We build riveting cells for metalworking plants. One customer rivets bladed wheels one side at a time and turns each wheel over by hand; others will follow with their own wheels. We need a gantry riveting workstation with two opposed heads.

1. Ten machines a year.
2. Form both ends of a rivet together, without turning the work.
3. The first wheel is 418 mm across and 74 mm high. It has a flat rim 412 mm across, 48 blades, and 48 steel rivets of 8 mm on a 350 mm circle.
4. Each tool presses with 12 kN. The two formed heads stand in line within 0.3 mm.
5. Reach any point of a 400 mm circle. Later wheels get their own holding.
6. Carry work up to 50 kg, loaded from the front at 800 to 1,000 mm. The machine centres the wheel and turns it to its rivet pattern.
7. Rivet the first wheel in three minutes, without loading.
8. If one tool presses alone, nothing may yield. If power fails, nothing may fall.
9. Stay within 1.8 m wide, 1.9 m deep, 2.0 m high and 2,000 kg. We prepare a level floor.
10. The site gives 400 V three-phase, oil at up to 65 bar and air at 6 bar. Control cabinet, oil pack and guarding are ours and stand apart.
11. All lines end at one place at the back. Power, signal, air and oil must not fit each other's connectors.
12. Dry shop at about 25 °C.
13. Middle price class: cost counts, but not ahead of stiffness.
14. The maker is a special-machine builder with machining, welding, sheet metal and assembly. Suppliers offer castings, forgings, gears, springs, mouldings, heat treatment, coatings and catalogue parts.

# The design

**What the wheel asks**

1. **Roll the rivet, don't squeeze it.** 12 kN on an 8 mm rivet is 12,000 / 50.3 = 239 N/mm². That is too little to upset a whole steel end at once, so a tilting punch works a small part of it at a time.

2. **Three load cases.** Both tools press with 12 kN; one presses alone; the table moves 50 kg. Three minutes for 48 rivets allows 3.75 s each.

**Sharing out the motion**

3. **The table moves front to back; each head moves sideways and vertically.** Fixed heads over a two-way table would save one axis. But my 1,066 mm table plus 400 mm of travel needs a 1,466 mm opening. With two 170 mm columns that is 1,806 mm, over the limit. A second slide layer would also have to leave the lower tool's field open. The price of my choice is two cross slides that the controller must keep in step.

**A portal that resists twist**

4. **Closed box beams.** The tool stands 332 mm in front of the beam's face, 417 mm from its centre, so 12 kN twists the beam with 5.0 kN m. Each beam is 170 x 265 mm, with 16 mm skins and three 20 mm webs.
   - Box constant: 1.24 x 10⁸ mm⁴. Twist: 2.5 kN m x 715 mm / (80 GPa x 1.24 x 10⁸ mm⁴) = 0.18 mrad, or 0.08 mm at the tool. Bending adds 0.03 mm; the columns add some more.
   - The same plates as an open section have about 1.8 x 10⁶ mm⁴ and would give some 5 mm.

5. **Mirrored units.** Both stand alike about a plane at 917.5 mm, so under equal load both punches lean the same way. The portal is welded and stress-relieved; then both slide seats and the deck's ledges are milled in one set-up. Spacers behind each head are ground to bring the tools into line.

**Slides sized by the forming force**

6. **Cross slides.** Two size 25 rails stand 180 mm apart. The force acts 335 mm from them: 12 kN x 335 / 180 = 22 kN a rail, 11 kN a block. Lands under the carriage pass the vertical force to the blocks' sides. A 3.2 N m servo, 3:1 reducer and 25 x 20 screw give 2.6 kN at 333 mm/s. About 130 kg at 2 m/s² needs 260 N plus friction.

7. **Vertical slides.** The lower one is worst: 12 kN plus a 55 kg head is 12.5 kN. A 4.8 N m servo, 5:1 reducer and 32 x 10 screw give 13 kN, so the continuous margin is only 4%; but forming one second in three heats the motor like a steady 12.5 / √3 = 7.2 kN. A current limit holds the coupling to 46 of its 50 N m. The thrust bearings stay within their 26 kN only if friction takes a tenth of 46 x 2π / 0.010 = 28.9 kN, so the limit must come down to 41 N m, or 25.8 kN, before release. The 8 N m brake holds 8 x 5 x 2π / 0.010 = 25 kN. Two 10 mm dowels carry the force into the carriage: 6,000 / 78.5 = 76 MPa.

**The head**

8. **A short ram on the slide.** A ram that made the whole approach of about 119 mm would need a much longer body. Mine strokes 40 mm at most; a threaded ring sets the stroke. Piston 100 and rods 80 give 2,827 mm², so 12 kN needs 43 bar and 65 bar gives 18 kN.

9. **A rosette gear.** A 41-tooth pinion rolls in a 50-tooth ring, 4.5 mm off centre; its peg is another 4.5 mm off. The peg rocks the tool holder by atan(9 / 143) = 3.6° about the punch tip. A hexagon shaft passes the torque while the ram slides.

10. **A hot bearing, not yet proved.** The holder slides in a bronze cup at 7.2 MPa and 0.484 m/s. With friction 0.08 that is 0.08 x 12,000 x 0.484 = 465 W. At 147 rad/s that takes 3.2 of the motor's 5.1 N m. Forming one second in three averages 155 W. I estimate 105 to 115 °C. Grease every 40 hours is part of the design, and the punch's magnet is rated to 150 °C. Hands reach the punch and nipples, so an insulated puller for the punch comes with the machine, and each head bears a hot-surface sign on the front of its body; grease it cold, before a shift.

**A table with a hole in it**

11. **Screw at the side, drive sunk.** The lower tool needs the middle, so the screw stands 355 mm to the left. The table's underside is 49 mm above the deck, and a 60 mm motor on the deck would be struck. With the screw 14 mm above the deck, the motor sits in a slot and clears the table by 5 mm, its encoder plug by 2 mm. The 1.9 N m servo gives 1.07 kN; table and work need about 620 N at 2 m/s².

12. **The table is no anvil.** It spans 877 mm between rails. With 600 mm of 19 mm plate beside its hole, 12 kN sags it by about 2 mm. So both rams close at 8 bar, and 43 bar follow only when both punches bear.

**Holding and turning the wheel**

13. **Four air jaws.** Bore 25 at 6 bar gives 220 N each after friction. Two pointed pins in each jaw enter between the blades, turn a wheel that lies up to 2.2° off, and hold its rim down. The nest opens to 372 mm, 5 mm beyond the punch at the 350 mm circle.

**Lines**

14. The vertical slides' lines are clamped on an arm across the beam and hang in free loops of at least 7.5 diameters radius. All the machine's lines end on one rear panel, with a different connector for each sort; the earth lug is bolted there too.

**Making, at ten a year**

- Bench: sawn tube, welded. Portal: laser-cut plate, welded, then milled. Neither needs tooling.
- Deck, carriages and table: cut plate, ground and drilled, the carriages also milled. Brackets: milled from bar or plate.
- Head body: 7075 aluminium, milled and honed. The ram is chromed and runs in a cast-iron guide.
- Gear parts: turned, cut, hardened, ground.
- Bought: rails, screws, servos, reducers, bearings, seals, cylinders, switches.

**Assembly and service**

1. Weld the bench, lower in the finished portal and weld it.
2. Slide the deck in from the front onto the ledges; peel 16 shims to the bench.
3. Lower unit first, then the upper: fit the cross slide, then the vertical slide.
4. Build each head aside: the guide into the body, then the ram with its gear, the cover, holder, nose cap, stroke ring, motor and hot-surface sign. Bolt it to its slide.
5. Fit table rails, screw, cross bars, table and fixture; then wire and pipe.
6. In service the punch comes out with its puller, and two nipples grease each head.

**Check against the brief**

- 1, ten a year: met by the processes chosen.
- 2, both ends together: met by layout.
- 3, first wheel: fits. The jaws close round its 412 mm rim, with notches for the blades, and its top at 971 mm lies 73 mm under the parked upper punch. Rivet quality is to be tested.
- 4, force: met, 12 kN at 43 bar less the seals' friction; the supply's 65 bar gives 18 kN, so the pressure can be raised to make that up. Alignment within 0.3 mm: to be tested.
- 5, reach: met by the slides, 440 mm circle. The fitted fixture lets the lower punch reach the 350 mm circle with 5 mm to spare, or 3.5 mm at the fixture's lower edge when the punch tilts; larger circles need their own.
- 6, 50 kg at 897 mm: met, with 620 N of the table drive's 1,070 N. Turning to the pattern: missed for a wheel laid in more than 2.2° off; the operator must lay it closer. A driven roller at the rim, with idlers opposite and a blade sensor, must bring it within 2.2° and draw clear before the jaws close round the rim; their room has to be worked out. Near 50 kg the jaws need an oiled nest to centre the work, so the operator oils it first. With the table right forward, the wheel's back edge still lies 5 mm under the upper head, so the controller parks that head 250 mm to one side before it opens the jaws, lest a hoisted wheel catch on it and fall; there the head clears the rim by 75 mm.
- 7, time: at 3 s a rivet, 144 s; to be tested, with the cup's temperature.
- 8, one tool alone: to be tested. With the lower ram alone I estimate 280 MPa in a cross bar of S355. The fixture base isn't shown to hold: it is S235, bolted down only at its corners, and narrows to 58 x 15 mm under each jaw. Its stress must be worked out before release; if it yields, it needs more screws or a thicker plate. Power loss: the brakes hold both slides, but neither ram has a lock. Each ram's 10.5 kg press on its oil with 103 / 2,827 = 0.036 N/mm², or 0.36 bar, and up to 1.4 m of oil in the hose adds 0.12 bar. So two back-pressure valves come with the machine, for the oil pack: one in the upper head's return line, one in the lower head's forward line. Each lets oil in freely and out only above 1 bar, so that it holds the ram yet lets forming pressure go. The upper tool keeps 12.16 - 0.28 + 0.10 = 12.0 kN at 43 bar, before friction. Through leaks each ram may still creep within its set stroke; to be tested.
- 9, size: met, 1,600 wide, about 1,670 deep over the cables, 1,760 high. Mass: met, about 1,700 kg with the work.
- 10, supplies: met for oil and air; the cabinet must also make 230 V for the table's servo, and 24 V.
- 11, connectors: met, with M23 for power, M17 and M12 for signals, push-in unions for air and flat-face couplers for oil; the earth lug stands on the rear panel with them.
- 12, dry shop: met; the cross and vertical slides have sheet covers, the table's rails only the table, and none has bellows, so grinding dust would harm them.
- 13, price: not costed; made and bought parts must be priced before release.

**A wheel laid in askew**

The driven roller, idlers and blade sensor of check 6 aren't yet in the model that follows. They hold up its release.

design.py (build123d, millimetres) builds the pieces and their assembly, and ends with product, the parts list, where each made piece names the folder of its shop programs. Its other words: bodies: what moves as one, the first standing still; joins: how the copies of a body hold; joints: a tree, each at 0 in the pose drawn; stops: copies that meet at the end of a range; loops: pins that close a linkage; couples: gears, screws, belts and cables; springs: their two ends; cables: drawn only; order: each copy with the way it comes from, and how far; show: about six seconds of the product at work; bends: pressed aside as the other moves; carries: the load of its use; yearly: how many are made in a year; spec: the ratings, loads, sizes and flows of such a product; drives: what moves each axis; tools: tool points with their payload; tolerances: datums, sizes and fits that matter, by piece. Part 1 of 5:

FILE: design.py
"""Gantry riveting workstation: a closed portal on a tube bench, two opposed radial riveting heads, and a table with a four-jaw fixture."""
from contextlib import contextmanager
from math import atan, cos, pi, radians, sin, sqrt, tan

from build123d import *


# ---------------------------------------------------------------- bench and deck
BENCH_W, BENCH_D, DECK_TOP, DECK_T = 1600, 1570, 805, 27
TUBE, TUBE_R = 60, 8
TUBE_WALL = 4
SILL_Z, FLOOR_T, FLOOR_LAP = 6, 3, 20
DECK_SHIM = (11, 40, 2)  # the portal's ledges level the deck; at each bolt a shim is peeled to the gap over the welded bench
DECK_UNDER = DECK_TOP - DECK_T
FRAME_TOP = DECK_UNDER - DECK_SHIM[2]
LEG_H = FRAME_TOP - TUBE
POST_H = LEG_H - SILL_Z - TUBE
LEG_X, LEG_Y = (BENCH_W - TUBE) / 2, (BENCH_D - TUBE) / 2
DECK_BOLTS_X, DECK_BOLTS_Y, SOCKET_HOLE = (-600, -200, 200, 600), (-380, 100), 22  # the deck is bolted from below
CORNER_BOLTS_X, CORNER_GAP = (655, 705), 0.5  # the deck slides in between the columns; its corners behind them are plates of their own
DECK_GAP, DECK_CORNER = 2, 6

# ---------------------------------------------------------------- portal
BEAM_Y, BEAM_D, BEAM_H, BEAM_SKIN, BEAM_WEB = 435, 170, 265, 16, 20
LOWER_BEAM_TOP, COLUMN_H = 695, 445
COLUMN_T = 10
COLUMN_VENT = 10  # the columns breathe through it in the furnace; the deck's edge hides it
WORK_Z = LOWER_BEAM_TOP + COLUMN_H / 2  # both riveting units stand alike about this plane
BEAM_OFFSET = (COLUMN_H + BEAM_H) / 2
BEAM_BACK = BEAM_Y + BEAM_D
COLUMN_X = (BENCH_W - BEAM_D) / 2
SIDE_RAIL_L, SIDE_STUB_L = LEG_Y + BEAM_Y, LEG_Y - BEAM_BACK
# The portal is welded shut and stress-relieved. Then the seats of both cross slides, with a shoulder for each rail, and the ledges for the deck are milled in one set-up.
SEAT_DEPTH, SEAT_END, SHOULDER_END, MOTOR_RELIEF, SEAT_R = 3, 474, 438, (725, 104), 11
LEDGE_SIZE, LEDGE_BOLT = (40, 290, 28), (-4, 125)
LEDGE_X = COLUMN_X - BEAM_D / 2 - LEDGE_SIZE[0] / 2
DECK_TONGUE = COLUMN_X - BEAM_D / 2 - DECK_GAP

# ---------------------------------------------------------------- what all slides share
# In a slide's own frame x runs along the travel toward the motor, y across, and z up from the face that carries the rails.
RAIL_W, RAIL_H, RAIL_PITCH, RAIL_END, RAIL_SINK = 23, 22, 60, 20, 9  # profile rail HGR25
BLOCK_W, BLOCK_H, BLOCK_L, BLOCK_HOLES = 48, 40, 104, (50, 35)  # block HGH25HA
RAIL_Y, SCREW_H = 90, 52
# Screw supports: journal, centre height, width, shoulder height, height, BK length, bolt, bolt pitch across and along, coupling end.
SUPPORT_20 = dict(journal=20, centre=34, width=88, shoulder=50, height=60, length=35, bolt=8, across=70, along=19, end=17)  # BK20 and BF20
SUPPORT_15 = dict(journal=15, centre=28, width=70, shoulder=38, height=48, length=27, bolt=6, across=54, along=15, end=12)  # BK15 and BF15
BF_L = 20
RISER_H = SCREW_H - SUPPORT_20["centre"]
# Ball nuts to DIN 69051: screw, lead, body, flange, over the flats, flange thickness, length, bolt circle, bolt.
X_NUT = dict(screw=25, lead=20, body=40, flange=62, flats=48, thick=12, length=72, circle=51, bolt=6)
Y_NUT = dict(screw=25, lead=10, body=40, flange=62, flats=48, thick=12, length=60, circle=51, bolt=6)
Z_NUT = dict(screw=32, lead=10, body=50, flange=80, flats=62, thick=13, length=62, circle=65, bolt=8)
NUT_ANGLES = (0, 45, 135, 180, 225, 315)
CARRIAGE_TOP, EAR_Y, EAR_Z = 89, 115, 70
NOTCH_L, NOTCH_W, NOTCH_R = 46, 128, 7  # room for the nut bracket
TUNNEL_TOP, TUNNEL_W, THROAT_W, THROAT_L, TUNNEL_R = 80, 92, 56, 45, 11  # the carriage passes over support and coupling
BRACKET_T, BRACKET_W, BRACKET_LOW, BRACKET_CUT = 23, 114, 20, 21
BRACKET_BOLTS = [(y, z) for y in (-48, 48) for z in (52, 77)]
BK_BACK, COUPLING_BACK, SHAFT_GAP = 103.5, 39, 4  # from the reducer's face to the middle of support and coupling
COUPLING_20, COUPLING_15 = (50, 60), (40, 50)  # diameter, length
SWITCH_Y, SWITCH_L, SWITCH_W, SWITCH_H, SWITCH_HOLES, SWITCH_LEAD = -56, 44, 14, 28, 34, 18  # a limit switch trips 3 past the range, before the buffer
SWITCH_PORT = 17
CAM_L, CAM_HOLES, CAM_GAP = 30, 18, 2
BUFFER_D, BUFFER_L, LONG_BUFFER_L, BUFFER_STUD, BUFFER_Z = 25, 30, 50, 10, 64
COVER_T = 3
SERVO_W, SERVO_FLANGE, SERVO_PILOT, SERVO_CIRCLE, SERVO_SHAFT = 100, 12, 95, 115, 19  # servo flange 100
SERVO_CAP = (66, 36)
SERVO_PLUGS = ((-16, 20), (16, 16))  # side, diameter: power and encoder
SERVO_PLUG_Z, SERVO_PLUG_OUT = 52, 60
REDUCER_FLANGE, REDUCER_PILOT, REDUCER_D, REDUCER_SHAFT, REDUCER_SHAFT_L = 11, 80, 98, 22, 40
PILOT_H, COUPLING_HOLE = 3, 60

# ---------------------------------------------------------------- cross slides
X_RANGE, X_RATIO = (-275, 255), 3
X_RAIL_L, X_BLOCK_X, X_CARRIAGE_L = 880, 85, 280
X_END, X_END_T, X_END_H = 461, 12, 91
X_FOOT_L, X_FOOT_BOLTS_Y, X_CHEEK_BOLTS_Y = 20, (-118, -58, 58, 118), (-25, 25)
X_BRACKET_T, X_BRACKET_W, X_BRACKET_H = 29, 108, 112
X_TOE_L, X_TOE_W, X_TOE_H, X_TOE_BOLTS = 48, 48, 14, [(x, y) for x in (-43, -65) for y in (-13, 13)]
X_CHEEK_W = (BEAM_H - X_BRACKET_W) / 2
X_CHEEK_Y = (BEAM_H - X_CHEEK_W) / 2
X_COVER_W = 228
X_SPACER_W, X_SPACER_H = 17, 12
X_LAND, X_LAND_X = (44, 16, 5), 70  # four lands under the carriage lie between the blocks, and pass the forming force to their sides
X_SPACER_Y = (BEAM_H - X_SPACER_W) / 2
X_SPACER_BOLTS_X, X_DOWEL_X = (-122, -16, 16, 122), -60
X_REDUCER_L, X_ADAPTER_L, X_SERVO_L = 114, 10, 90
X_SWITCHES_X = (X_RANGE[0] - SWITCH_LEAD, -240, X_RANGE[1] + SWITCH_LEAD)
X_SENSOR_HOLE, X_MOTOR_HOLE, GROMMET_HOLE, GROMMET_BORE = (335, SWITCH_Y), (X_END + X_REDUCER_L + SERVO_PLUG_Z, -82), 52, 46

# ---------------------------------------------------------------- vertical slides
Z_RANGE, Z_RATIO = (-130, 15), 5
Z_OFFSET = 418.5  # middle of the carriage from the work plane
Z_BASE_W, Z_BASE_T, Z_TOP, Z_BOTTOM = 270, 19, 141, -279
Z_FACE_Y = BEAM_Y + SEAT_DEPTH - CARRIAGE_TOP - X_SPACER_H - Z_BASE_T
Z_END_T, Z_END_H = 23, 95
Z_END_BOLTS_Y = (-120, -60, 60, 120)
Z_RAIL_L, Z_BLOCK_X, Z_CARRIAGE_L, Z_CARRIAGE_W = 400, 53, 176, 276
Z_MID = (Z_TOP + Z_BOTTOM) / 2
Z_COVER_W, Z_COVER_BOLTS_Y, Z_BUFFER_Y = 240, (-100, -40, 40, 100), 78
Z_SPACER_W, Z_SPACER_H, Z_SPACER_BOLTS_X = 16, 17, (-72, -24, 24, 72)  # ground to suit, so that both tools stand in one line; all faces of this joint stay bare
Z_DOWEL_IN_PLATE = 9  # two dowels carry the forming force from the head plate through the spacers into the carriage
Z_SPACER_Y = (Z_CARRIAGE_W - Z_SPACER_W) / 2
Z_PLATE_W, Z_PLATE_T, Z_PLATE_BOLTS = 164, 10, (136, 60)
Z_DRIVE = Z_TOP + Z_END_T + Z_PLATE_T
Z_REDUCER_L, Z_ADAPTER_L, Z_SERVO_W, Z_SERVO_L = 121, 56, 110, 92
Z_SWITCHES_X = (Z_RANGE[0] - SWITCH_LEAD, -15, Z_RANGE[1] + SWITCH_LEAD)
Z_SENSOR_HOLE, Z_SENSOR_D = (90, SWITCH_Y), 16
Z_FOOT_L, Z_FOOT_W, Z_FOOT_BOLTS, Z_FOOT_DOWELS = 45, 120, [(-35, -48), (-35, 48)], [(-32, -22), (-32, 22)]  # the tail plate's foot
NIPPLE_Z, NIPPLE_ROOM = 32, (12, 14)  # the blocks' nipples enter the drive plate when its buffers give
# The forming force ends in a block with a pair of 60 degree bearings; x = 0 is the screw's shoulder. Its foot also backs the drive plate
THRUST_X, THRUST_BEARING, THRUST_HOLE, THRUST_NUT = 49, (20, 47, 30), 40, (38, 20)  # 20TAC47, lock nut M20 x 1
THRUST_L, THRUST_W, THRUST_H, THRUST_FOOT_H, THRUST_SINK = 39, 88, 79, 24, 21
THRUST_BOLTS, THRUST_FOOT_BOLTS, THRUST_TIES = [(27, -34), (27, 34)], [(x, y) for x in (55, 79) for y in (-34, 34)], [(-18, 12), (18, 12)]
RETAINER_SIZE, RETAINER_GAP, RETAINER_BOLTS = (50, 72, 8), 0.2, (32, 54)
HEAD_PLATE_W, HEAD_PLATE_T = 280, 15
HEAD_PLATE_Z = CARRIAGE_TOP + Z_SPACER_H
HEAD_BOLTS, HEAD_BOLT_SINK = (150, 120), 6
KEY_L, KEY_W, KEY_H, KEY_IN_BODY = 100, 20, 12, 5  # parallel key DIN 6885

# ---------------------------------------------------------------- riveting head
BODY_W, BODY_H, BODY_BACK, BODY_FRONT, BODY_FRONT_W, BODY_KNEE = 170, 176, 94, -76, 104, -10
TOOL_Y = Z_FACE_Y - HEAD_PLATE_Z - HEAD_PLATE_T - BODY_BACK
BORE, BORE_TOP, ROD, FLANGE_D, FLANGE_CIRCLE, CHAMBER_W = 100, 103, 80, 140, 124, 4
COVER_BORE, COVER_BORE_TOP, MOUTH_BORE = 104, 138, 108  # the bore steps out twice, so that no seal is pushed over the upper port or the switch's hole
RAMP = (1.5, 4.5)  # every seal goes in over a ramp of 18 degrees: rise, length
RUN, SLIP, PRESS = 0.05, 0.02, 0.04  # what a running and a locating fit take off the shaft, and a press seat off the bore
PISTON_PLAY, ROD_PLAY = 0.4, 0.3  # the ram runs in the iron guide and on the piston's band, and touches no aluminium
K5, M7, F6 = 0.01, 0.01, 0.03  # the ball bearing's seat, the ball joint's seat and its peg
N6 = 0.02  # the seat of a drawn-cup needle bearing to ISO 3245 in solid steel
VENT_W, VENT_DEPTH = 6, 5  # the room above the ram breathes under the motor's flange
CORD, CORD_GLAND = 3.5, (2.8, 4.8)  # grooves are depth and width; O-rings seal only what stands still, at 20% squeeze
SLIPPER_GLAND, SLIPPER, WIPER_GLAND, BAND_GLAND = (5.5, 4.2), (2.7, 4), (4, 4), (1.5, 5.6)  # slipper seals ISO 7425, wiper, guide band
COVER_FLANGE, COVER_END, COVER_LIP, CHAMBER_H = 14, 104, 44, 8
GUIDE_FLANGE, GUIDE_TOP, GUIDE_BORE_END = 12, 38, -28
NECK_THREAD, NECK_PITCH, NECK_BORE, NECK_END = 110, 2, 98, -48
COVER_SEALS, GUIDE_SEALS = (122, 110), (23, 8)  # heights of the static and the rod seal
PISTON_SEAL, PISTON_BAND, WIPER_Z = 94, 85.5, -23
PORT_X, PORT_Y, PORT_THREAD, PORT_DRILL, PORT_DEPTH = 24, 79, 14, 12.5, 14  # oil ports M14 x 1.5
PORTS = ((-PORT_X, COVER_END + CHAMBER_H / 2), (PORT_X, GUIDE_TOP - CHAMBER_H / 2))
PLUG_THREAD, PLUG_PITCH, PLUG_DEPTH, CROSS_DEPTH = 8, 1, 8, 56  # taper plugs DIN 906
RAM_TOP, PISTON_H, RAM_END, RAM_THREAD, RAM_PITCH, RAM_THREAD_TOP = 160, 24, -74, 76, 1.5, -45
RAM_BORE, SLEEVE_D, GEAR_SEAT, SLEEVE_SHOULDER = 42, 52, 68, -29
STROKE, LEAST_STROKE = 40, 5
RAM_PIN, RAM_PIN_L, RAM_PIN_R, RAM_PIN_HEAD, RAM_PIN_TOP = 8, 64, 31, (11, 2.5), 172.5  # its head lies under the motor's pilot
RING_D, RING_TOP, RING_END, RING_LIP, RING_NOTCHES, RING_NOTCH = 135, -4, -58, 6, 16, (8.5, 3)  # notch: radius, depth
RING_LOCK_Z = -11
RING_STOP_R, RING_STOP_ANGLE, RING_STOP_AF, RING_STOP_STUD, RING_STOP_WASHER = 77, 105, 13, 14, (9, 28, 3)  # behind the ring; its washer ends the longest stroke
RAM_SWITCH_Z, RAM_SWITCH, RAM_SWITCH_GAP, RAM_SWITCH_POCKET, LEAD_GROOVE = 154, (8, 36), 1, (20, 22), (6, 8)  # it sees the ram's top end only when that is drawn back
NOSE_D, NOSE_TOP, NOSE_FLANGE, NOSE_KNEE, NOSE_END, NOSE_TIP_D, NOSE_MOUTH, NOSE_BULGE = 90, -30, (97, 14), -96, -134, 46, 32, 60
NOSE_HOLE_Z, NOSE_HOLE_ANGLE = -86, -60
SET_STROKE = NOSE_TOP - NOSE_FLANGE[1] - RING_END - RING_LIP
BOOT_D, BOOT_SEAT, BOOT_WALL, BOOT_GRIP = 34, -129.5, 0.6, 0.3  # a rolling boot shuts the nose against dust, and lets the punch be drawn with its puller
PUNCH_D, PUNCH_TIP, PUNCH_SEAT, PUNCH_SHANK = 12, -204, -106, 18
# At 12 kN the cup bears 7.2 MPa at 0.48 m/s, for one second in three. With lithium-complex MoS2 grease (friction 0.08) it takes 3.2 of the motor's 5.1 N m.
CUP_R, CUP_RIM, CUP_SKIRT, CUP_FLANGE, CUP_CLAMP, CUP_HOLE, CUP_ROOM, CUP_FUNNEL = 105, 71, 72, 74, -81, 30, 42, (-84, -96)
CUP_END = PUNCH_TIP + sqrt(CUP_R**2 - (CUP_RIM / 2) ** 2)
# Two sunk nipples at the back of the nose, greased every 40 hours, feed ring grooves in the cup's skirt: one the gears and the ball joint, the other the cup's face
GREASE_NIPPLES, GREASE_SINK, GREASE_GLAND, GREASE_WAY = ((85, -87), (150, -95)), (12, 3.5), (1.5, 3), 2.5  # nipples: angle, height
FACE_GROOVE_D, FACE_GROOVE_W, FACE_GROOVE_DEPTH = 45, 1.5, 1
HOLDER_D, HOLDER_UNDER, HOLDER_STEM, HOLDER_TOP, HOLDER_SNOUT = 58, -108, 20, -56, 20
HOLDER_NECK, HOLDER_NECK_TOP, ROOT_R = 15, -84, 1.5
SPRING_D, SPRING_WIRE, SPRING_FLOOR, SPRING_FREE, SPRING_COILS = 40, 2.5, -128, 52, 3.5  # 69 N keep the holder in its cup; full speed asks for 30
MODULE, RING_TEETH, PINION_TEETH, BACKLASH = 1, 50, 41, 0.1
ECCENTRIC = MODULE * (RING_TEETH - PINION_TEETH) / 2  # the peg stands as far off the pinion's axis: its rosette runs through the middle
GEAR_TOP, GEAR_W, GEAR_PIN, GEAR_PIN_L = -34, 12, 4, 8
GEAR_PIN_Z = GEAR_TOP - GEAR_W / 2
PINION_SHAFT, PINION_TOP, WASHER_T = 15, 6, 1
PEG_D, PEG_END, PEG_ROOT, PEG_STEP, BALL_Z = 8, -66, 12, -54.5, -61
BALL_D, BALL_W, BALL_RING = 13, 8, (16, 5)  # spherical plain bearing GE8
JOURNAL, JOURNAL_TOP, BEARING_Z, SHAFT_TOP, SHAFT_STEP = 40, 20, 40, 66, 32
BALL_BEARING, BIG_NEEDLE, SMALL_NEEDLE = (25, 52, 15), (40, 47, 20), (15, 21, 16)  # 6205, HK4020, HK1516
SMALL_NEEDLES_Z, POCKET_TOP = (-33, -11), 8
HEX_AF, HEX_TOP, HEX_TANG, HEX_TANG_L, HEX_PIN_Z = 12, 140, 11, 26, 48
HEX_PLAY = 0.1  # at both ends of the hexagon shaft, so that it finds its own line
DRIVE_D, DRIVE_TOP, DRIVE_END, DRIVE_HEX_L, DRIVE_PIN_Z, CROSS_PIN = 26, 171, 70, 30, 158, (4, 24)
MOTOR_D, MOTOR_L, MOTOR_FLANGE, MOTOR_WAIST = 136, 231, 10, 92
MOTOR_PILOT, MOTOR_CIRCLE, MOTOR_SHAFT = 95, 115, (14, 30)  # IEC flange FF115
MOTOR_BOX = (26, 86, 60, 120)  # terminal box at the back: width, reach, from, to
HOT_SIGN = (50, 0.5)  # side of the triangle, thickness

# ---------------------------------------------------------------- table
Y_RANGE, Y_OVER = (-180, 320), 12
TABLE_W, TABLE_D, TABLE_T, TABLE_Y = 1066, 1050, 19, 3
TABLE_HOLE = 450
Y_RAILS_X, Y_RAIL_L, Y_RAIL_MID = (-455, 422), 1240, 5
BAR_T, BAR_W, BARS_Y, BAR_BLOCK, BAR_PAD, BAR_BOLTS_X = 9, 60, (-305, 300), -65, (56, 90), (-330, -100, 100, 330)
BAR_PAD_IN = BAR_BOLTS_X[-1] - 15  # the pads reach in past the outer screws, and hold the table down against the lower ram
TABLE_UNDER = DECK_TOP + BLOCK_H + BAR_T
TABLE_TOP = TABLE_UNDER + TABLE_T
Y_SCREW_X = -355
Y_SCREW_H, Y_MOTOR_FACE = 14, 692  # the drive is sunk into the deck and set back past its edge, so that the table passes over it
Y_BF, Y_BK, Y_COUPLING, Y_NUT_FACE = -412, 599.5, 654, -175  # the nut block stays 13 short of the lower slide when the buffer touches
Y_BLOCK_L, Y_BLOCK_W, Y_BLOCK_LOW, Y_BLOCK_SINK = 48, 70, -12, 11
Y_BLOCK_BOLTS = [(x, y) for x in (23, 40) for y in (-27.5, 27.5)]
Y_BASE_W, Y_BASE_T, Y_PAD_W, Y_BASE_BOLT_Y, Y_TAIL_L, Y_DRIVE_L = 140, 12, 74, 57, 28, 99
Y_PLATE_W, Y_PLATE_T, Y_PLATE_TOP, Y_PLATE_BOLTS = 82, 12, 44, ((-26, -28), (26, -28))
Y_DRIVE_MID = Y_MOTOR_FACE - Y_PLATE_T - Y_DRIVE_L / 2
Y_BASE_BOLTS_X = (-30, 30)
Y_SERVO_W, Y_SERVO_L, Y_SERVO_FLANGE, Y_SERVO_PILOT, Y_SERVO_CIRCLE, Y_SERVO_SHAFT = 60, 160, 8, 50, 70, (14, 30)  # servo flange 60
Y_SERVO_PLUGS = [((20, 42), (0, 20), (Y_SERVO_L - 44, Y_SERVO_L - 18)), ((-10, 10), (20, 33), (Y_SERVO_L - 18, Y_SERVO_L))]  # power, encoder
STOP_X, STOP_Y, STOP_SIZE, STOP_BUFFER_Z, STOP_BOLT_X, LUG_SIZE = 250, -25, (40, 48, 35), 21, 11, (40, 20, 39)
LUGS_Y = [STOP_Y + side * (STOP_SIZE[1] / 2 + BUFFER_L + Y_OVER + LUG_SIZE[1] / 2) - end for side, end in ((-1, Y_RANGE[1]), (1, Y_RANGE[0]))]
Y_SWITCH_X, Y_SWITCHES_Y = 300, (-140, -90, -40)  # home, back limit, front limit
Y_CAMS_Y = (Y_SWITCHES_Y[1] - SWITCH_LEAD - Y_RANGE[1], Y_SWITCHES_Y[2] + SWITCH_LEAD - Y_RANGE[0])
Y_CAM_H = TABLE_UNDER - DECK_TOP - SWITCH_H - CAM_GAP
# The deck is open for the lower head, the lower slide and the table's screw.
DECK_WINDOW = [(-395, -428), (-315, -428), (-315, 25), (345, 25), (345, 210), (408, 210), (408, 348), (-432, 348), (-432, 210), (-395, 210)]
DRIVE_NOTCH_W, DRIVE_NOTCH_Y, CABLE_SLOT_X, CABLE_SLOT_W, CABLE_SLOT_Y = 88, 578, 700, 44, 718
DECK_HOLES, DECK_LINE_D = dict(switches=(Y_SWITCH_X, -200), air=(-90, -100), jaws=(-55, -100)), 24

# ---------------------------------------------------------------- fixture; in a jaw's frame x runs outward and z up from the base
FIXTURE_W, FIXTURE_T, FIXTURE_NOTCH = 690, 15, (244, 65)
FIXTURE_BOLT, FIXTURE_DOWEL = 286, 228
NEST_R, NEST_T, NEST_BOLT_ANGLES = (186, 204), 9, (45, 135, 225, 315)
JAW_R, JAW_BACK, JAW_W, JAW_H, JAW_GAP, JAW_STROKE = 206, 262, 368, 37, 4, 24
BLADES, RIVET_R, RIVET_H, JAW_NOTCH = 48, 175, 28, (6, 7, 5)  # notch: width, length, depth
JAW_POCKET = (238, 34, 30)
WHEEL_T, BLADE_T, BLADE_END = 6, 2, 205.5
# Two pointed pins in each jaw enter between the blades, just over the wheel's rim. They turn a wheel that lies up to 2.2 degrees off, and hold it down
INDEX_D, INDEX_SEAT, INDEX_KNEE, INDEX_TIP, INDEX_TIP_D, INDEX_SHANK, INDEX_PLAY = 18, 203, 197, 184, 2, (12, 16), 0.1
INDEX_BLADE = radians(1.5 * 360 / BLADES)  # the pins straddle the four middle blades
INDEX_Y = round(BLADE_END * sin(INDEX_BLADE) + BLADE_T / 2 * cos(INDEX_BLADE) + INDEX_PLAY + INDEX_D / 2, 2)
INDEX_PINS = [(side * INDEX_Y, NEST_T + WHEEL_T + INDEX_PLAY + INDEX_D / 2) for side in (-1, 1)]
TEE_Y, TEE_FROM, TEE_L, TEE_NECK, TEE_HEAD, TEE_BOLTS_X, TEE_PLAY = 165, 195, 110, (12, 5), (20, 6), (15, 55), 0.1
TEE_DOWELS_X, TEE_SLOT = (5, 64), 13  # the bars are dowelled, and guide by their inner flanks only
TEE_SLOT_Y = TEE_Y + (TEE_SLOT - TEE_NECK[0]) / 2 - TEE_PLAY
JAW_STOP_Y, JAW_STOP_SIZE, JAW_STOP_BOLT_Y = 106, (28, 32, 35), 8
JAW_STOP_X = JAW_BACK + JAW_STROKE + JAW_STOP_SIZE[0] / 2
SPARE_THREADS = [(JAW_STOP_X, -70), (JAW_STOP_X, 70)]  # open M6 beside the stops
POST_X, POST_SIZE, POST_BOLT_Y = 221, (16, 28, 28), 9
CYLINDER_Z, CYLINDER_D, CYLINDER_L = 18.5, 29, 107
CYLINDER_BORE, CYLINDER_STROKE, CYLINDER_ELBOWS, ROD_NUT = 25, 25, (6, 91), (16, 5)
JAW_SQUEEZE = 0.2  # stroke that is left when a jaw meets the work, set by the rod's thread and nut
CYLINDER_NOSE, CYLINDER_ROD, CYLINDER_REACH = (22, 22), (10, 22), 50  # ISO 6432 bore 25: M22 x 1.5, M10 x 1.25
AIR_HOLE_R, AIR_HOLE_D, MANIFOLD_AT, MANIFOLD_SIZE, MANIFOLD_HOLES = 252, 24, (-200, -205), (50, 24, 14), 38
JAW_SWITCH_X, JAW_SWITCH_W, JUNCTION_AT = (50, 75), 6, (-200, -237)  # a reed switch under each cylinder reports the jaw shut

# ---------------------------------------------------------------- cable ways
LINE_D = dict(braked=12, power=9, encoder=6, sensor=5, lead=3, hose=9, air=6, tube=4)
LINE_BEND = 4  # bends that lie still have 4 diameters of radius; the loops that follow a cross slide keep 7.5 or more
LANES = (635, 643, 652, 663, 677, 691, 703)  # y of the lines that run side by side behind a beam
# What follows a cross slide, lane by lane: kind, and place across the clamps.
SLIDE_LINES = {"ram switch": ("lead", -43.5), "Z switches": ("sensor", 5), "Z encoder": ("encoder", 34), "head motor": ("power", -22), "Z servo": ("braked", 19), "oil back": ("hose", -35), "oil out": ("hose", -9)}
BEAM_LINES = {"X switches": ("sensor", 2), "X encoder": ("encoder", 3), "X servo": ("power", 4)}  # kind, lane
SLIDE_DROP_X, BEAM_DROP_X, DECK_RUN_X, DECK_RUN_Z = 710, 690, 445, 740
LOOP_Z, AIR_LOOP_Y = {"upper": 1210, "lower": 270}, -310  # where the loops that follow a slide begin to turn
COMB_AT = {"upper": (600, 20), "lower": (300, -105)}
COMB_T, COMB_ARM, COMB_L, COMB_FOOT, COMB_BOLTS_X = 20, 14, 116, (54, 10), (-27, -45)
COMB_CAP_T, COMB_CAP_FROM, COMB_CAP_BOLTS_Y = 10, 13, (19, 110)
GROOVE_D, CABLE_SQUEEZE = {3: 3, 5: 5, 6: 6, 9: 10, 12: 12}, 0.4  # the clamps are split, and grip each jacket
TWIN_GAP, EARTH_AT, LUG_T, EARTH_NUT = 0.5, (70, 500), 2, (13, 6.8)  # the earth lug is bolted through the connector panel
GUIDE_AT, GUIDE_SIZE, GUIDE_BOLTS_Y, GUIDE_LINE_Z = (Z_TOP + Z_END_T / 2, -61), (16, 114, 30), (-50, 50), -18
GUIDE_CAP_T = GUIDE_SIZE[2] + GUIDE_LINE_Z
ARM_W, ARM_L, ARM_T, ARM_R, ARM_KNEES, ARM_SHIFT = 124, 278, 5, 6, (82, 243), 100  # it passes 4 clear of the beam, and ends 10 behind it
ARM_FLANGE, ARM_NOTCH, ARM_BOLTS = 48, (24, 16), [(-50, 34), (50, 34)]
ARM_AT, ARM_CLAMP = Z_SENSOR_HOLE[0] - GUIDE_CAP_T, (ARM_SHIFT, ARM_L - GUIDE_SIZE[0] / 2)
ARM_CLAMP_BOLTS = [(ARM_CLAMP[0] + x, ARM_CLAMP[1]) for x in GUIDE_BOLTS_Y]
ARM_NOTCH_X = GUIDE_AT[1] - Z_SENSOR_HOLE[1]
PANEL_X, PANEL_Z, PANEL_T, FIRST_SOCKET, SOCKET_PITCH, SOCKET_H = (-10, 590), (470, 750), 5, (70, 680), 45, 30
# Each sort of line has a connector that fits no other: thread, hexagon, bore.
CONNECTORS = {"Power socket": (25, 27, 12), "Encoder socket": (20, 23, 6), "Switch socket": (16, 19, 5), "Air bulkhead": (14, 17, 6), "Oil coupler": (18, 22, 5), "Oil nipple": (18, 22, 5)}
# Column and row on the panel; oil stands two columns from the rest, with nothing under it.
SOCKETS = {
    "Power socket": {"Y servo": (1, 0), "upper X servo": (7, 1), "upper Z servo": (7, 2), "upper head motor": (6, 2), "lower Z servo": (2, 3), "lower head motor": (1, 3), "lower X servo": (8, 4)},
    "Encoder socket": {"Y encoder": (0, 0), "upper X encoder": (6, 1), "upper Z encoder": (5, 2), "lower Z encoder": (0, 3), "lower X encoder": (7, 4)},
    "Switch socket": {"Y switches": (4, 0), "jaw switches": (5, 0), "upper X switches": (5, 1), "upper Z switches": (4, 1), "upper ram switch": (3, 1),
                      "lower Z switches": (3, 2), "lower ram switch": (2, 2), "lower X switches": (6, 4)},
    "Air bulkhead": {"jaws shut": (6, 0), "jaws open": (7, 0)},
    "Oil coupler": {"upper oil out": (11, 2), "lower oil out": (10, 3)},
    "Oil nipple": {"upper oil back": (10, 2), "lower oil back": (11, 3)},
}

# ---------------------------------------------------------------- screws: pitch, clearance hole, head, counterbore, key
# Cap screws are class 12.9, the others 10.9. All are set with medium thread lock, and dowels with retaining compound.
SCREWS = {4: (0.7, 4.5, 7, 8, 3), 5: (0.8, 5.5, 8.5, 10, 4), 6: (1, 6.6, 10, 11, 5), 8: (1.25, 9, 13, 14, 6), 10: (1.5, 11, 16, 18, 8)}
LEAD_IN = 0.5

UP, DOWN, EAST, WEST, NORTH, SOUTH = (0, 0, 1), (0, 0, -1), (1, 0, 0), (-1, 0, 0), (0, 1, 0), (0, -1, 0)
ON_FLOOR = (Align.CENTER, Align.CENTER, Align.MIN)
HANGING = (Align.CENTER, Align.CENTER, Align.MAX)


# ================================================================ patterns and features
def grid(dx, dy, x=0, y=0):
    return [(x + i * dx / 2, y + j * dy / 2) for i in (-1, 1) for j in (-1, 1)]


def circle(d, angles=(45, 135, 225, 315), x=0, y=0):
    return [(x + d / 2 * cos(radians(a)), y + d / 2 * sin(radians(a))) for a in angles]


def on_z(points, z, out=UP):
    """Places on a face square to z; each one's own z points out of the face."""
    return [Plane((x, y, z), z_dir=out).location for x, y in points]


def on_x(points, x, out=EAST):
    return [Plane((x, y, z), z_dir=out).location for y, z in points]


def on_y(points, y, out=NORTH):
    return [Plane((x, y, z), z_dir=out).location for x, z in points]


def turned(points, angle):
    c, s = cos(radians(angle)), sin(radians(angle))
    return [(x * c - y * s, x * s + y * c) for x, y in points]


def block(xs, ys, zs, mode=Mode.ADD):
    with Locations((min(xs), min(ys), min(zs))):
        Box(*(abs(b - a) for a, b in (xs, ys, zs)), align=Align.MIN, mode=mode)


def across(width, middle=0):
    return middle - width / 2, middle + width / 2


def drill(places, d, depth):
    with Locations(*places):
        Cylinder(d / 2, depth, align=HANGING, mode=Mode.SUBTRACT)


def boss(places, d, height):
    with Locations(*places):
        Cylinder(d / 2, height, align=ON_FLOOR)


def tap(places, m, depth):
    """A blind thread, with the tap drill three pitches deeper."""
    pitch = SCREWS[m][0]
    drill(places, m, depth)
    drill(places, round(m - pitch + 0.01, 1), depth + 3 * pitch)


def clearance(places, m, depth):
    drill(places, SCREWS[m][1], depth)


def counterbore(places, m, depth, sink=None):
    clearance(places, m, depth)
    drill(places, SCREWS[m][3], sink or m + 0.5)


def countersink(places, m, depth):
    """For a screw to ISO 10642."""
    clearance(places, m, depth)
    with Locations(*places):
        Cone(m / 2, 1.12 * m, 0.62 * m, align=HANGING, mode=Mode.SUBTRACT)


def seat(places, d, depth):
    """A bore with a lead-in."""
    drill(places, d, depth)
    with Locations(*places):
        Cone(d / 2, d / 2 + LEAD_IN, LEAD_IN, align=HANGING, mode=Mode.SUBTRACT)


def outline(points, plane=Plane.XY, radius=0):
    with BuildSketch(plane) as sketch:
        Polygon(*points, align=None)
        if radius:
            fillet(sketch.vertices(), radius)
    return sketch.sketch


def section(contour, plane=Plane.XZ):
    """Half section of a round piece from (diameter, z) points; a third number is the radius of the arc that leads to the point."""
    points = [(p[0] / 2, p[1]) for p in contour]
    with BuildSketch(plane) as sketch:
        with BuildLine():
            for start, end, given in zip([points[-1], *points], points, contour):
                if len(given) == 3:
                    RadiusArc(start, end, given[2])
                elif start != end:
                    Line(start, end)
        make_face()
    return sketch.sketch


def rounds(steps, mode=Mode.ADD, y=0, z=0):
    """Cylinders along x: (diameter, from, to)."""
    for d, start, end in steps:
        with Locations(*on_x([(y, z)], start)):
            Cylinder(d / 2, end - start, align=ON_FLOOR, mode=mode)


def stack(steps, mode=Mode.ADD, x=0):
    """Cylinders along z: (diameter, from, to)."""
    for d, start, end in steps:
        with Locations((x, 0, start)):
            Cylinder(d / 2, end - start, align=ON_FLOOR, mode=mode)


def rail_holes(length):
    return [RAIL_END - length / 2 + k * RAIL_PITCH for k in range(round((length - 2 * RAIL_END) / RAIL_PITCH) + 1)]


def support_holes(size, x, fixed):
    return grid(size["along"], size["across"], x) if fixed else [(x, side * size["across"] / 2) for side in (-1, 1)]


def switch_holes(x, y=SWITCH_Y):
    return [(x + side * SWITCH_HOLES / 2, y) for side in (-1, 1)]


def cam_holes(x=0, y=0):
    return [(x + side * CAM_HOLES / 2, y) for side in (-1, 1)]


def nut_holes(nut, z):
    return circle(nut["circle"], NUT_ANGLES, 0, z)


def block_holes(block_x):
    return [p for x, y in grid(2 * block_x, 2 * RAIL_Y) for p in grid(*BLOCK_HOLES, x, y)]


def from_y_drive(points):
    """From the frame of the table's drive into the machine's."""
    return [(Y_SCREW_X - y, x) for x, y in points]


DECK_BOLTS = [(x, y) for x in DECK_BOLTS_X for y in (-LEG_Y, LEG_Y)] + [(x, y) for x in (-LEG_X, LEG_X) for y in DECK_BOLTS_Y]
CORNER_BOLTS = [(side * x, LEG_Y) for side in (-1, 1) for x in CORNER_BOLTS_X]
LEDGE_BOLTS = grid(2 * (LEDGE_X + LEDGE_BOLT[0]), 2 * LEDGE_BOLT[1], 0, BEAM_Y + BEAM_D / 2)
Y_TAIL_BOLTS = [(0, side * Y_BASE_BOLT_Y) for side in (-1, 1)]
Y_DRIVE_BOLTS = [(x, side * Y_BASE_BOLT_Y) for x in Y_BASE_BOLTS_X for side in (-1, 1)]
STOP_BOLTS = [(side * STOP_BOLT_X, 0) for side in (-1, 1)]
BAR_BOLTS = [(x, y) for x in BAR_BOLTS_X for y in BARS_Y]
BAR_BLOCK_BOLTS = [p for x in Y_RAILS_X for p in grid(*BLOCK_HOLES[::-1], x, BAR_BLOCK)]
MANIFOLD_BOLTS = [(side * MANIFOLD_HOLES / 2, 0) for side in (-1, 1)]
FIXTURE_BOLTS = grid(2 * FIXTURE_BOLT, 2 * FIXTURE_BOLT)
FIXTURE_DOWELS = [(side * FIXTURE_DOWEL, side * FIXTURE_DOWEL) for side in (-1, 1)]
NEST_BOLTS = circle(sum(NEST_R), NEST_BOLT_ANGLES)
TEE_DOWELS = [(TEE_FROM + x, side * TEE_Y) for x in TEE_DOWELS_X for side in (-1, 1)]
JAW_ANGLES = {"right": 0, "back": 90, "left": 180, "front": 270}
POST_BOLTS = [(0, side * POST_BOLT_Y) for side in (-1, 1)]
JAW_STOP_BOLTS = [(0, side * JAW_STOP_BOLT_Y) for side in (-1, 1)]
X_FOOT_X = X_END - X_FOOT_L / 2
X_SPACER_BOLTS = [(x, side * X_SPACER_Y) for x in X_SPACER_BOLTS_X for side in (-1, 1)]
X_DOWELS = [(side * X_DOWEL_X, side * X_SPACER_Y) for side in (-1, 1)]
X_COVER_X = X_END + X_END_T / 2
X_COVER_BOLTS = [(-X_COVER_X, y) for y in (-X_CHEEK_Y, 0, X_CHEEK_Y)] + [(X_COVER_X, y) for y in (-X_CHEEK_Y, X_CHEEK_Y)]
Z_BASE_BOLTS, Z_BASE_DOWELS = ([(y + BEAM_OFFSET - Z_OFFSET, -x) for x, y in points] for points in (X_SPACER_BOLTS, X_DOWELS))
Z_SPACER_BOLTS = [(x, side * Z_SPACER_Y) for x in Z_SPACER_BOLTS_X for side in (-1, 1)]
Z_DOWELS = [(0, side * Z_SPACER_Y) for side in (-1, 1)]
Z_END_BOLTS = [(y, -Z_BASE_T / 2) for y in Z_END_BOLTS_Y]
Z_COVER_BOLTS = [(x, y) for x in (Z_BOTTOM - Z_END_T / 2, Z_TOP + Z_END_T / 2) for y in Z_COVER_BOLTS_Y]
Z_BUFFERS = [(side * Z_BUFFER_Y, BUFFER_Z) for side in (-1, 1)]
Z_TAIL_HOLES = Z_FOOT_BOLTS + support_holes(SUPPORT_20, -BF_L / 2, False)
COVER_BOLTS = circle(FLANGE_CIRCLE, [22.5 + 45 * k for k in range(8)])
GUIDE_BOLTS = circle(FLANGE_CIRCLE, range(0, 360, 45))
SOCKET_AT = {line: (FIRST_SOCKET[0] + SOCKET_PITCH * column, FIRST_SOCKET[1] - SOCKET_PITCH * row) for lines in SOCKETS.values() for line, (column, row) in lines.items()}


# ================================================================ bench
def make_tube(length, mitres=(False, False), bolts=(), top=1):
    """Square tube along x; a mitred end is longer on the side of -y, and top is the side of z that carries the deck."""
    reach = length / 2 + TUBE
    with BuildPart() as part:
        with BuildSketch(Plane.YZ):
            RectangleRounded(TUBE, TUBE, TUBE_R)
            RectangleRounded(TUBE - 2 * TUBE_WALL, TUBE - 2 * TUBE_WALL, TUBE_R - TUBE_WALL, mode=Mode.SUBTRACT)
        extrude(amount=reach, both=True)
        for side, mitred in zip((-1, 1), mitres):
            split(bisect_by=Plane((side * length / 2, 0, 0), z_dir=(side, int(mitred), 0)), keep=Keep.BOTTOM)
        if bolts:
            clearance(on_z([(x, 0) for x in bolts], top * TUBE / 2, (0, 0, top)), 10, TUBE_WALL)
            drill(on_z([(x, 0) for x in bolts], -top * TUBE / 2, (0, 0, -top)), SOCKET_HOLE, TUBE_WALL)
    return part.part


def make_leg():
    return make_tube(LEG_H)


def make_post():
    return make_tube(POST_H)


def make_cross_sill():
    return make_tube(BENCH_W - 2 * TUBE)


def make_side_sill():
    return make_tube(BENCH_D - 2 * TUBE)


def make_top_tube():
    return make_tube(2 * LEG_X, (True, True), DECK_BOLTS_X)


def make_back_tube():
    return make_tube(2 * LEG_X, (True, True), [*DECK_BOLTS_X, *(x for x, _ in CORNER_BOLTS)])


def make_side_tube(side):
    return make_tube(SIDE_RAIL_L, (True, False), [y - BEAM_Y + SIDE_RAIL_L / 2 for y in DECK_BOLTS_Y], side)


def make_left_side_tube():
    return make_side_tube(-1)


def make_right_side_tube():
    return make_side_tube(1)


def make_side_stub():
    return make_tube(SIDE_STUB_L, (True, False))


def make_floor_sheet():
    x, y = LEG_X - TUBE / 2, LEG_Y - TUBE / 2
    with BuildPart() as part:
        block(across(2 * (x + FLOOR_LAP)), (TUBE / 2 - FLOOR_LAP, y + FLOOR_LAP), (0, FLOOR_T))
        for side in (-1, 1):
            block((side * (x - 1), side * BENCH_W), (y - 1, BENCH_D), (0, FLOOR_T), Mode.SUBTRACT)
    return part.part


def make_deck():
    with BuildPart() as part:
        Box(BENCH_W, BENCH_D, DECK_T, align=ON_FLOOR)
        for side in (-1, 1):
            block((side * DECK_TONGUE, side * BENCH_W), (BEAM_Y - DECK_GAP, BENCH_D), (0, DECK_T), Mode.SUBTRACT)
        block(across(DRIVE_NOTCH_W, Y_SCREW_X), (DRIVE_NOTCH_Y, BENCH_D), (0, DECK_T), Mode.SUBTRACT)
        extrude(outline(DECK_WINDOW, radius=DECK_CORNER / 2), DECK_T, mode=Mode.SUBTRACT)
        drill(on_z(DECK_HOLES.values(), DECK_T), DECK_LINE_D, DECK_T)
        tap(on_z([(x, Y_RAIL_MID + y) for x in Y_RAILS_X for y in rail_holes(Y_RAIL_L)], DECK_T), 6, 15)
        tap(on_z([(STOP_X + x, STOP_Y) for x, _ in STOP_BOLTS], DECK_T), 8, 17)
        tap(on_z([(Y_SWITCH_X, y) for at in Y_SWITCHES_Y for y, _ in switch_holes(at)], DECK_T), 4, 10)
        tap(on_z(DECK_BOLTS + LEDGE_BOLTS, 0, DOWN), 10, 18)
        tap(on_z(from_y_drive([(Y_BF + x, y) for x, y in Y_TAIL_BOLTS] + [(Y_DRIVE_MID + x, y) for x, y in Y_DRIVE_BOLTS]), 0, DOWN), 8, 16)
    return part.part


def make_deck_corner(side):
    with BuildPart() as part:
        block((side * (DECK_TONGUE + CORNER_GAP), side * BENCH_W / 2), (BEAM_BACK + DECK_GAP, BENCH_D / 2), (0, DECK_T))
        if side > 0:
            block(across(CABLE_SLOT_W, CABLE_SLOT_X), (BEAM_BACK, CABLE_SLOT_Y), (0, DECK_T), Mode.SUBTRACT)
        tap(on_z([(side * x, LEG_Y) for x in CORNER_BOLTS_X], 0, DOWN), 10, 18)
    return part.part


def make_left_deck_corner():
    return make_deck_corner(-1)


def make_right_deck_corner():
    return make_deck_corner(1)


# ================================================================ portal, in the frame of a cross slide
def make_plate(length, width, thickness):
    with BuildPart() as part:
        Box(length, width, thickness, align=ON_FLOOR)
    return part.part


def make_beam_face():
    feet = [(-X_FOOT_X, y) for y in X_FOOT_BOLTS_Y] + [(X_FOOT_X, side * X_CHEEK_Y + y) for side in (-1, 1) for y in X_CHEEK_BOLTS_Y]
    feet += [(X_END + x, y) for x, y in X_TOE_BOLTS] + support_holes(SUPPORT_20, X_END - BK_BACK, True)
    with BuildPart() as part:
        Box(BENCH_W, BEAM_H, BEAM_SKIN, align=HANGING)
        with BuildSketch():
            Rectangle(2 * SEAT_END, 2 * RAIL_Y + RAIL_W)
            with GridLocations(SEAT_END + SHOULDER_END, 0, 2, 1):
                Rectangle(SEAT_END - SHOULDER_END, BEAM_H)
            RectangleRounded(*MOTOR_RELIEF, SEAT_R, align=(Align.MIN, Align.CENTER))
        extrude(amount=-SEAT_DEPTH, mode=Mode.SUBTRACT)
        drill(on_z([(x, y) for x in rail_holes(X_RAIL_L) for y in (-RAIL_Y, RAIL_Y)], 0), 6, BEAM_SKIN)
        drill(on_z(feet, 0), 8, BEAM_SKIN)
        drill(on_z([p for x in X_SWITCHES_X for p in switch_holes(x)], 0), 4, BEAM_SKIN)
        drill(on_z([X_SENSOR_HOLE], 0), Z_SENSOR_D, BEAM_SKIN)
        drill(on_z([X_MOTOR_HOLE], 0), GROMMET_HOLE, BEAM_SKIN)
    return part.part


def make_beam_back(level):
    x, y = COMB_AT[level]
    with BuildPart() as part:
        Box(BENCH_W, BEAM_H, BEAM_SKIN, align=ON_FLOOR)
        drill(on_z([X_MOTOR_HOLE], BEAM_SKIN), GROMMET_HOLE, BEAM_SKIN)
        drill(on_z([(x + bolt, y) for bolt in COMB_BOLTS_X], BEAM_SKIN), 6, BEAM_SKIN)
    return part.part


def make_upper_beam_back():
    return make_beam_back("upper")


def make_lower_beam_back():
    return make_beam_back("lower")


def make_beam_web():
    return make_plate(BENCH_W, BEAM_D - 2 * BEAM_SKIN, BEAM_WEB)


def make_column_side():
    return make_plate(COLUMN_H, BEAM_D, COLUMN_T)


def make_column_face():
    with BuildPart() as part:
        Box(COLUMN_H, BEAM_D - 2 * COLUMN_T, COLUMN_T, align=ON_FLOOR)
        drill(on_z([(DECK_TOP - DECK_T / 2 - WORK_Z, 0)], COLUMN_T), COLUMN_VENT, COLUMN_T)
    return part.part


def make_deck_ledge():
    with BuildPart() as part:
        Box(*LEDGE_SIZE, align=HANGING)
        clearance(on_z([(LEDGE_BOLT[0], side * LEDGE_BOLT[1]) for side in (-1, 1)], 0), 10, LEDGE_SIZE[2])
    return part.part


# ================================================================ pieces of the slides
def make_carriage(length, width, block_x, bolts, dowels, lands=()):
    start, height = -length / 2, CARRIAGE_TOP - BLOCK_H
    face, step = start + NOTCH_L, start + NOTCH_L + THROAT_L
    with BuildPart() as part:
        block(across(length), across(width), (BLOCK_H, CARRIAGE_TOP))
        for side in (-1, 1):
            block(across(length), (side * EAR_Y, side * width), (BLOCK_H, EAR_Z), Mode.SUBTRACT)
        with BuildSketch(Plane.XY.offset(BLOCK_H)), Locations((start, 0)):
            RectangleRounded(2 * NOTCH_L, NOTCH_W, NOTCH_R)
        extrude(amount=height, mode=Mode.SUBTRACT)
        with BuildSketch(Plane.XY.offset(BLOCK_H)):
            with Locations((step + length / 2, 0)):
                RectangleRounded(length, TUNNEL_W, TUNNEL_R)
            with Locations((face, 0)):
                Rectangle(2 * THROAT_L + 2, THROAT_W)
        extrude(amount=TUNNEL_TOP - BLOCK_H, mode=Mode.SUBTRACT)
        counterbore(on_z(block_holes(block_x), CARRIAGE_TOP), 6, height, 26)
        drill(on_z(bolts, CARRIAGE_TOP), 8, CARRIAGE_TOP - EAR_Z)
        seat(on_z(dowels, CARRIAGE_TOP), 10, CARRIAGE_TOP - EAR_Z)
        for x, y in lands:
            block(across(X_LAND[0], x), across(X_LAND[1], y), (BLOCK_H - X_LAND[2], BLOCK_H))
        tap(on_x(BRACKET_BOLTS, face, WEST), 8, 20)
        tap(on_z(cam_holes(0, SWITCH_Y), BLOCK_H, DOWN), 4, 12)
    return part.part


def make_x_carriage():
    return make_carriage(X_CARRIAGE_L, BEAM_H, X_BLOCK_X, X_SPACER_BOLTS, X_DOWELS, grid(2 * X_LAND_X, 2 * RAIL_Y - BLOCK_W - X_LAND[1] - RUN))


def make_z_carriage():
    return make_carriage(Z_CARRIAGE_L, Z_CARRIAGE_W, Z_BLOCK_X, Z_SPACER_BOLTS, Z_DOWELS)

def make_nut_bracket(nut):
    """x = 0 bears on the carriage."""
    half = [(BRACKET_W / 2 - BRACKET_CUT, BRACKET_LOW), (BRACKET_W / 2, BRACKET_LOW + BRACKET_CUT), (BRACKET_W / 2, CARRIAGE_TOP)]
    with BuildPart() as part:
        extrude(outline(half + [(-y, z) for y, z in half[::-1]], Plane.YZ), -BRACKET_T)
        seat(on_x([(0, SCREW_H)], -BRACKET_T, WEST), nut["body"], BRACKET_T)
        drill(on_x(nut_holes(nut, SCREW_H), 0), nut["bolt"], BRACKET_T)
        clearance(on_x(BRACKET_BOLTS, 0), 8, BRACKET_T)
    return part.part


def make_x_nut_bracket():
    return make_nut_bracket(X_NUT)


def make_z_nut_bracket():
    return make_nut_bracket(Z_NUT)


def make_drive_riser():
    with BuildPart() as part:
        Box(SUPPORT_20["length"], SUPPORT_20["width"], RISER_H, align=ON_FLOOR)
        clearance(on_z(support_holes(SUPPORT_20, 0, True), RISER_H), 8, RISER_H)
    return part.part


def make_thrust_block():
    end = Z_TOP - THRUST_X
    with BuildPart() as part:
        block((RETAINER_GAP, THRUST_L), across(THRUST_W), (0, THRUST_H))
        block((THRUST_L, end), across(THRUST_W), (0, THRUST_FOOT_H))
        seat(on_x([(0, SCREW_H)], RETAINER_GAP, WEST), THRUST_BEARING[1], THRUST_BEARING[2] - RETAINER_GAP)
        drill(on_x([(0, SCREW_H)], THRUST_L), THRUST_HOLE, THRUST_L)
        tap(on_x(grid(*RETAINER_BOLTS[::-1], 0, SCREW_H), RETAINER_GAP, WEST), 5, 14)
        counterbore(on_z(THRUST_BOLTS, THRUST_H), 8, THRUST_H, THRUST_SINK)
        clearance(on_z(THRUST_FOOT_BOLTS, THRUST_FOOT_H), 8, THRUST_FOOT_H)
        tap(on_x(THRUST_TIES, end), 8, 19)
    return part.part


def make_retainer():
    """z = 0 bears on the outer rings."""
    with BuildPart() as part:
        Box(*RETAINER_SIZE, align=ON_FLOOR)
        drill(on_z([(0, 0)], RETAINER_SIZE[2]), THRUST_HOLE, RETAINER_SIZE[2])
        countersink(on_z(grid(*RETAINER_BOLTS), RETAINER_SIZE[2]), 5, RETAINER_SIZE[2])
    return part.part


def make_flag(height=BLOCK_H - SWITCH_H - CAM_GAP):
    """What the inductive switches sense; it hangs from z = 0."""
    with BuildPart() as part:
        Box(CAM_L, SWITCH_W, height, align=HANGING)
        counterbore(on_z(cam_holes(), -height, DOWN), 4, height)
    return part.part


def make_table_flag():
    return make_flag(Y_CAM_H)


def make_x_end(width, foot_bolts, buffers, cover_bolts, support=False):
    """An angle: x = 0 is the inner face, and the foot points to +x."""
    with BuildPart() as part:
        block((-X_END_T, 0), across(width), (0, X_END_H))
        block((0, X_FOOT_L), across(width), (0, RISER_H))
        clearance(on_z([(X_FOOT_L / 2, y) for y in foot_bolts], RISER_H), 8, RISER_H)
        drill(on_x([(y, BUFFER_Z) for y in buffers], 0), 6, X_END_T)
        tap(on_z([(-X_END_T / 2, y) for y in cover_bolts], X_END_H), 4, 10)
        if support:
            drill(on_z(support_holes(SUPPORT_20, BF_L / 2, False), RISER_H), 8, RISER_H)
    return part.part


def make_x_end_plate():
    return make_x_end(BEAM_H, X_FOOT_BOLTS_Y, (-X_CHEEK_Y, X_CHEEK_Y), (-X_CHEEK_Y, 0, X_CHEEK_Y), True)


def make_x_cheek():
    return make_x_end(X_CHEEK_W - 0.5, X_CHEEK_BOLTS_Y, (0,), (0,))


def make_x_motor_bracket():
    """x = 0 carries the reducer."""
    with BuildPart() as part:
        block((-X_BRACKET_T, 0), across(X_BRACKET_W), (0, X_BRACKET_H))
        block((-X_BRACKET_T - X_TOE_L, 0), across(X_TOE_W), (0, X_TOE_H))
        seat(on_x([(0, SCREW_H)], 0), REDUCER_PILOT, PILOT_H + 1)
        drill(on_x([(0, SCREW_H)], 0), COUPLING_HOLE, X_BRACKET_T)
        counterbore(on_x(circle(SERVO_CIRCLE, y=SCREW_H), -X_BRACKET_T, WEST), 8, X_BRACKET_T, 9)
        clearance(on_z(X_TOE_BOLTS, X_TOE_H), 8, X_TOE_H)
    return part.part


def make_x_cover():
    with BuildPart() as part:
        Box(2 * (X_END + X_END_T), X_COVER_W, COVER_T, align=ON_FLOOR)
        block((X_END - X_BRACKET_T - 1, X_END + X_END_T), across(X_BRACKET_W + 2), (0, COVER_T), Mode.SUBTRACT)
        countersink(on_z(X_COVER_BOLTS, COVER_T), 4, COVER_T)
    return part.part


def make_x_spacer():
    with BuildPart() as part:
        Box(X_CARRIAGE_L, X_SPACER_W, X_SPACER_H, align=ON_FLOOR)
        clearance(on_z([(x, 0) for x in X_SPACER_BOLTS_X], X_SPACER_H), 8, X_SPACER_H)
        clearance(on_z([(X_DOWEL_X, 0)], X_SPACER_H), 10, X_SPACER_H)
    return part.part


def make_z_spacer():
    with BuildPart() as part:
        Box(Z_CARRIAGE_L, Z_SPACER_W, Z_SPACER_H, align=ON_FLOOR)
        clearance(on_z([(x, 0) for x in Z_SPACER_BOLTS_X], Z_SPACER_H), 8, Z_SPACER_H)
        seat(on_z([(0, 0)], 0, DOWN), 10, Z_SPACER_H)
    return part.part


def make_z_base():
    supports = [(THRUST_X + x, y) for x, y in THRUST_BOLTS + THRUST_FOOT_BOLTS] + [(Z_BOTTOM - x, y) for x, y in Z_TAIL_HOLES]
    with BuildPart() as part:
        block((Z_BOTTOM, Z_TOP), across(Z_BASE_W), (-Z_BASE_T, 0))
        drill(on_z([(Z_MID + x, y) for x in rail_holes(Z_RAIL_L) for y in (-RAIL_Y, RAIL_Y)], 0), 6, Z_BASE_T)
        drill(on_z(supports, 0), 8, Z_BASE_T)
        drill(on_z([p for x in Z_SWITCHES_X for p in switch_holes(x)], 0), 4, Z_BASE_T)
        drill(on_z([(ARM_AT + z, GUIDE_AT[1] - x) for x, z in ARM_BOLTS], 0), 8, Z_BASE_T)
        drill(on_z([Z_SENSOR_HOLE], 0), Z_SENSOR_D, Z_BASE_T)
        counterbore(on_z(Z_BASE_BOLTS, 0), 8, Z_BASE_T)
        seat(on_z(Z_BASE_DOWELS, 0), 10, Z_BASE_T)
        seat(on_z([(Z_BOTTOM - x, y) for x, y in Z_FOOT_DOWELS], 0), 12, Z_BASE_T)
        tap(on_x(Z_END_BOLTS, Z_TOP), 6, 16)
    return part.part


def z_end():
    """What both end plates share; x = 0 bears on the end of the base."""
    block((0, Z_END_T), across(Z_BASE_W), (-Z_BASE_T, Z_END_H))
    tap(on_x(Z_BUFFERS, 0, WEST), 6, 12)
    tap(on_z([(Z_END_T / 2, y) for y in Z_COVER_BOLTS_Y], Z_END_H), 4, 10)


def make_z_drive_plate():
    with BuildPart() as part:
        z_end()
        counterbore(on_x(Z_END_BOLTS, Z_END_T), 6, Z_END_T, 7)
        counterbore(on_x(THRUST_TIES, Z_END_T), 8, Z_END_T, 9)
        drill(on_x([(0, SCREW_H)], Z_END_T), COUPLING_HOLE, Z_END_T)
        drill(on_x(grid(*Z_PLATE_BOLTS, 0, SCREW_H), Z_END_T), 8, Z_END_T)
        drill(on_x([(y, NIPPLE_Z) for y in (-RAIL_Y, RAIL_Y)], 0, WEST), *NIPPLE_ROOM)
        tap(on_z([(Z_END_T / 2, GUIDE_AT[1] + y) for y in GUIDE_BOLTS_Y], -Z_BASE_T, DOWN), 5, 12)
    return part.part


def make_z_tail_plate():
    with BuildPart() as part:
        z_end()
        block((-Z_FOOT_L, 0), across(Z_FOOT_W), (0, RISER_H))
        clearance(on_z(Z_TAIL_HOLES, RISER_H), 8, RISER_H)
        seat(on_z(Z_FOOT_DOWELS, RISER_H), 12, RISER_H)
    return part.part
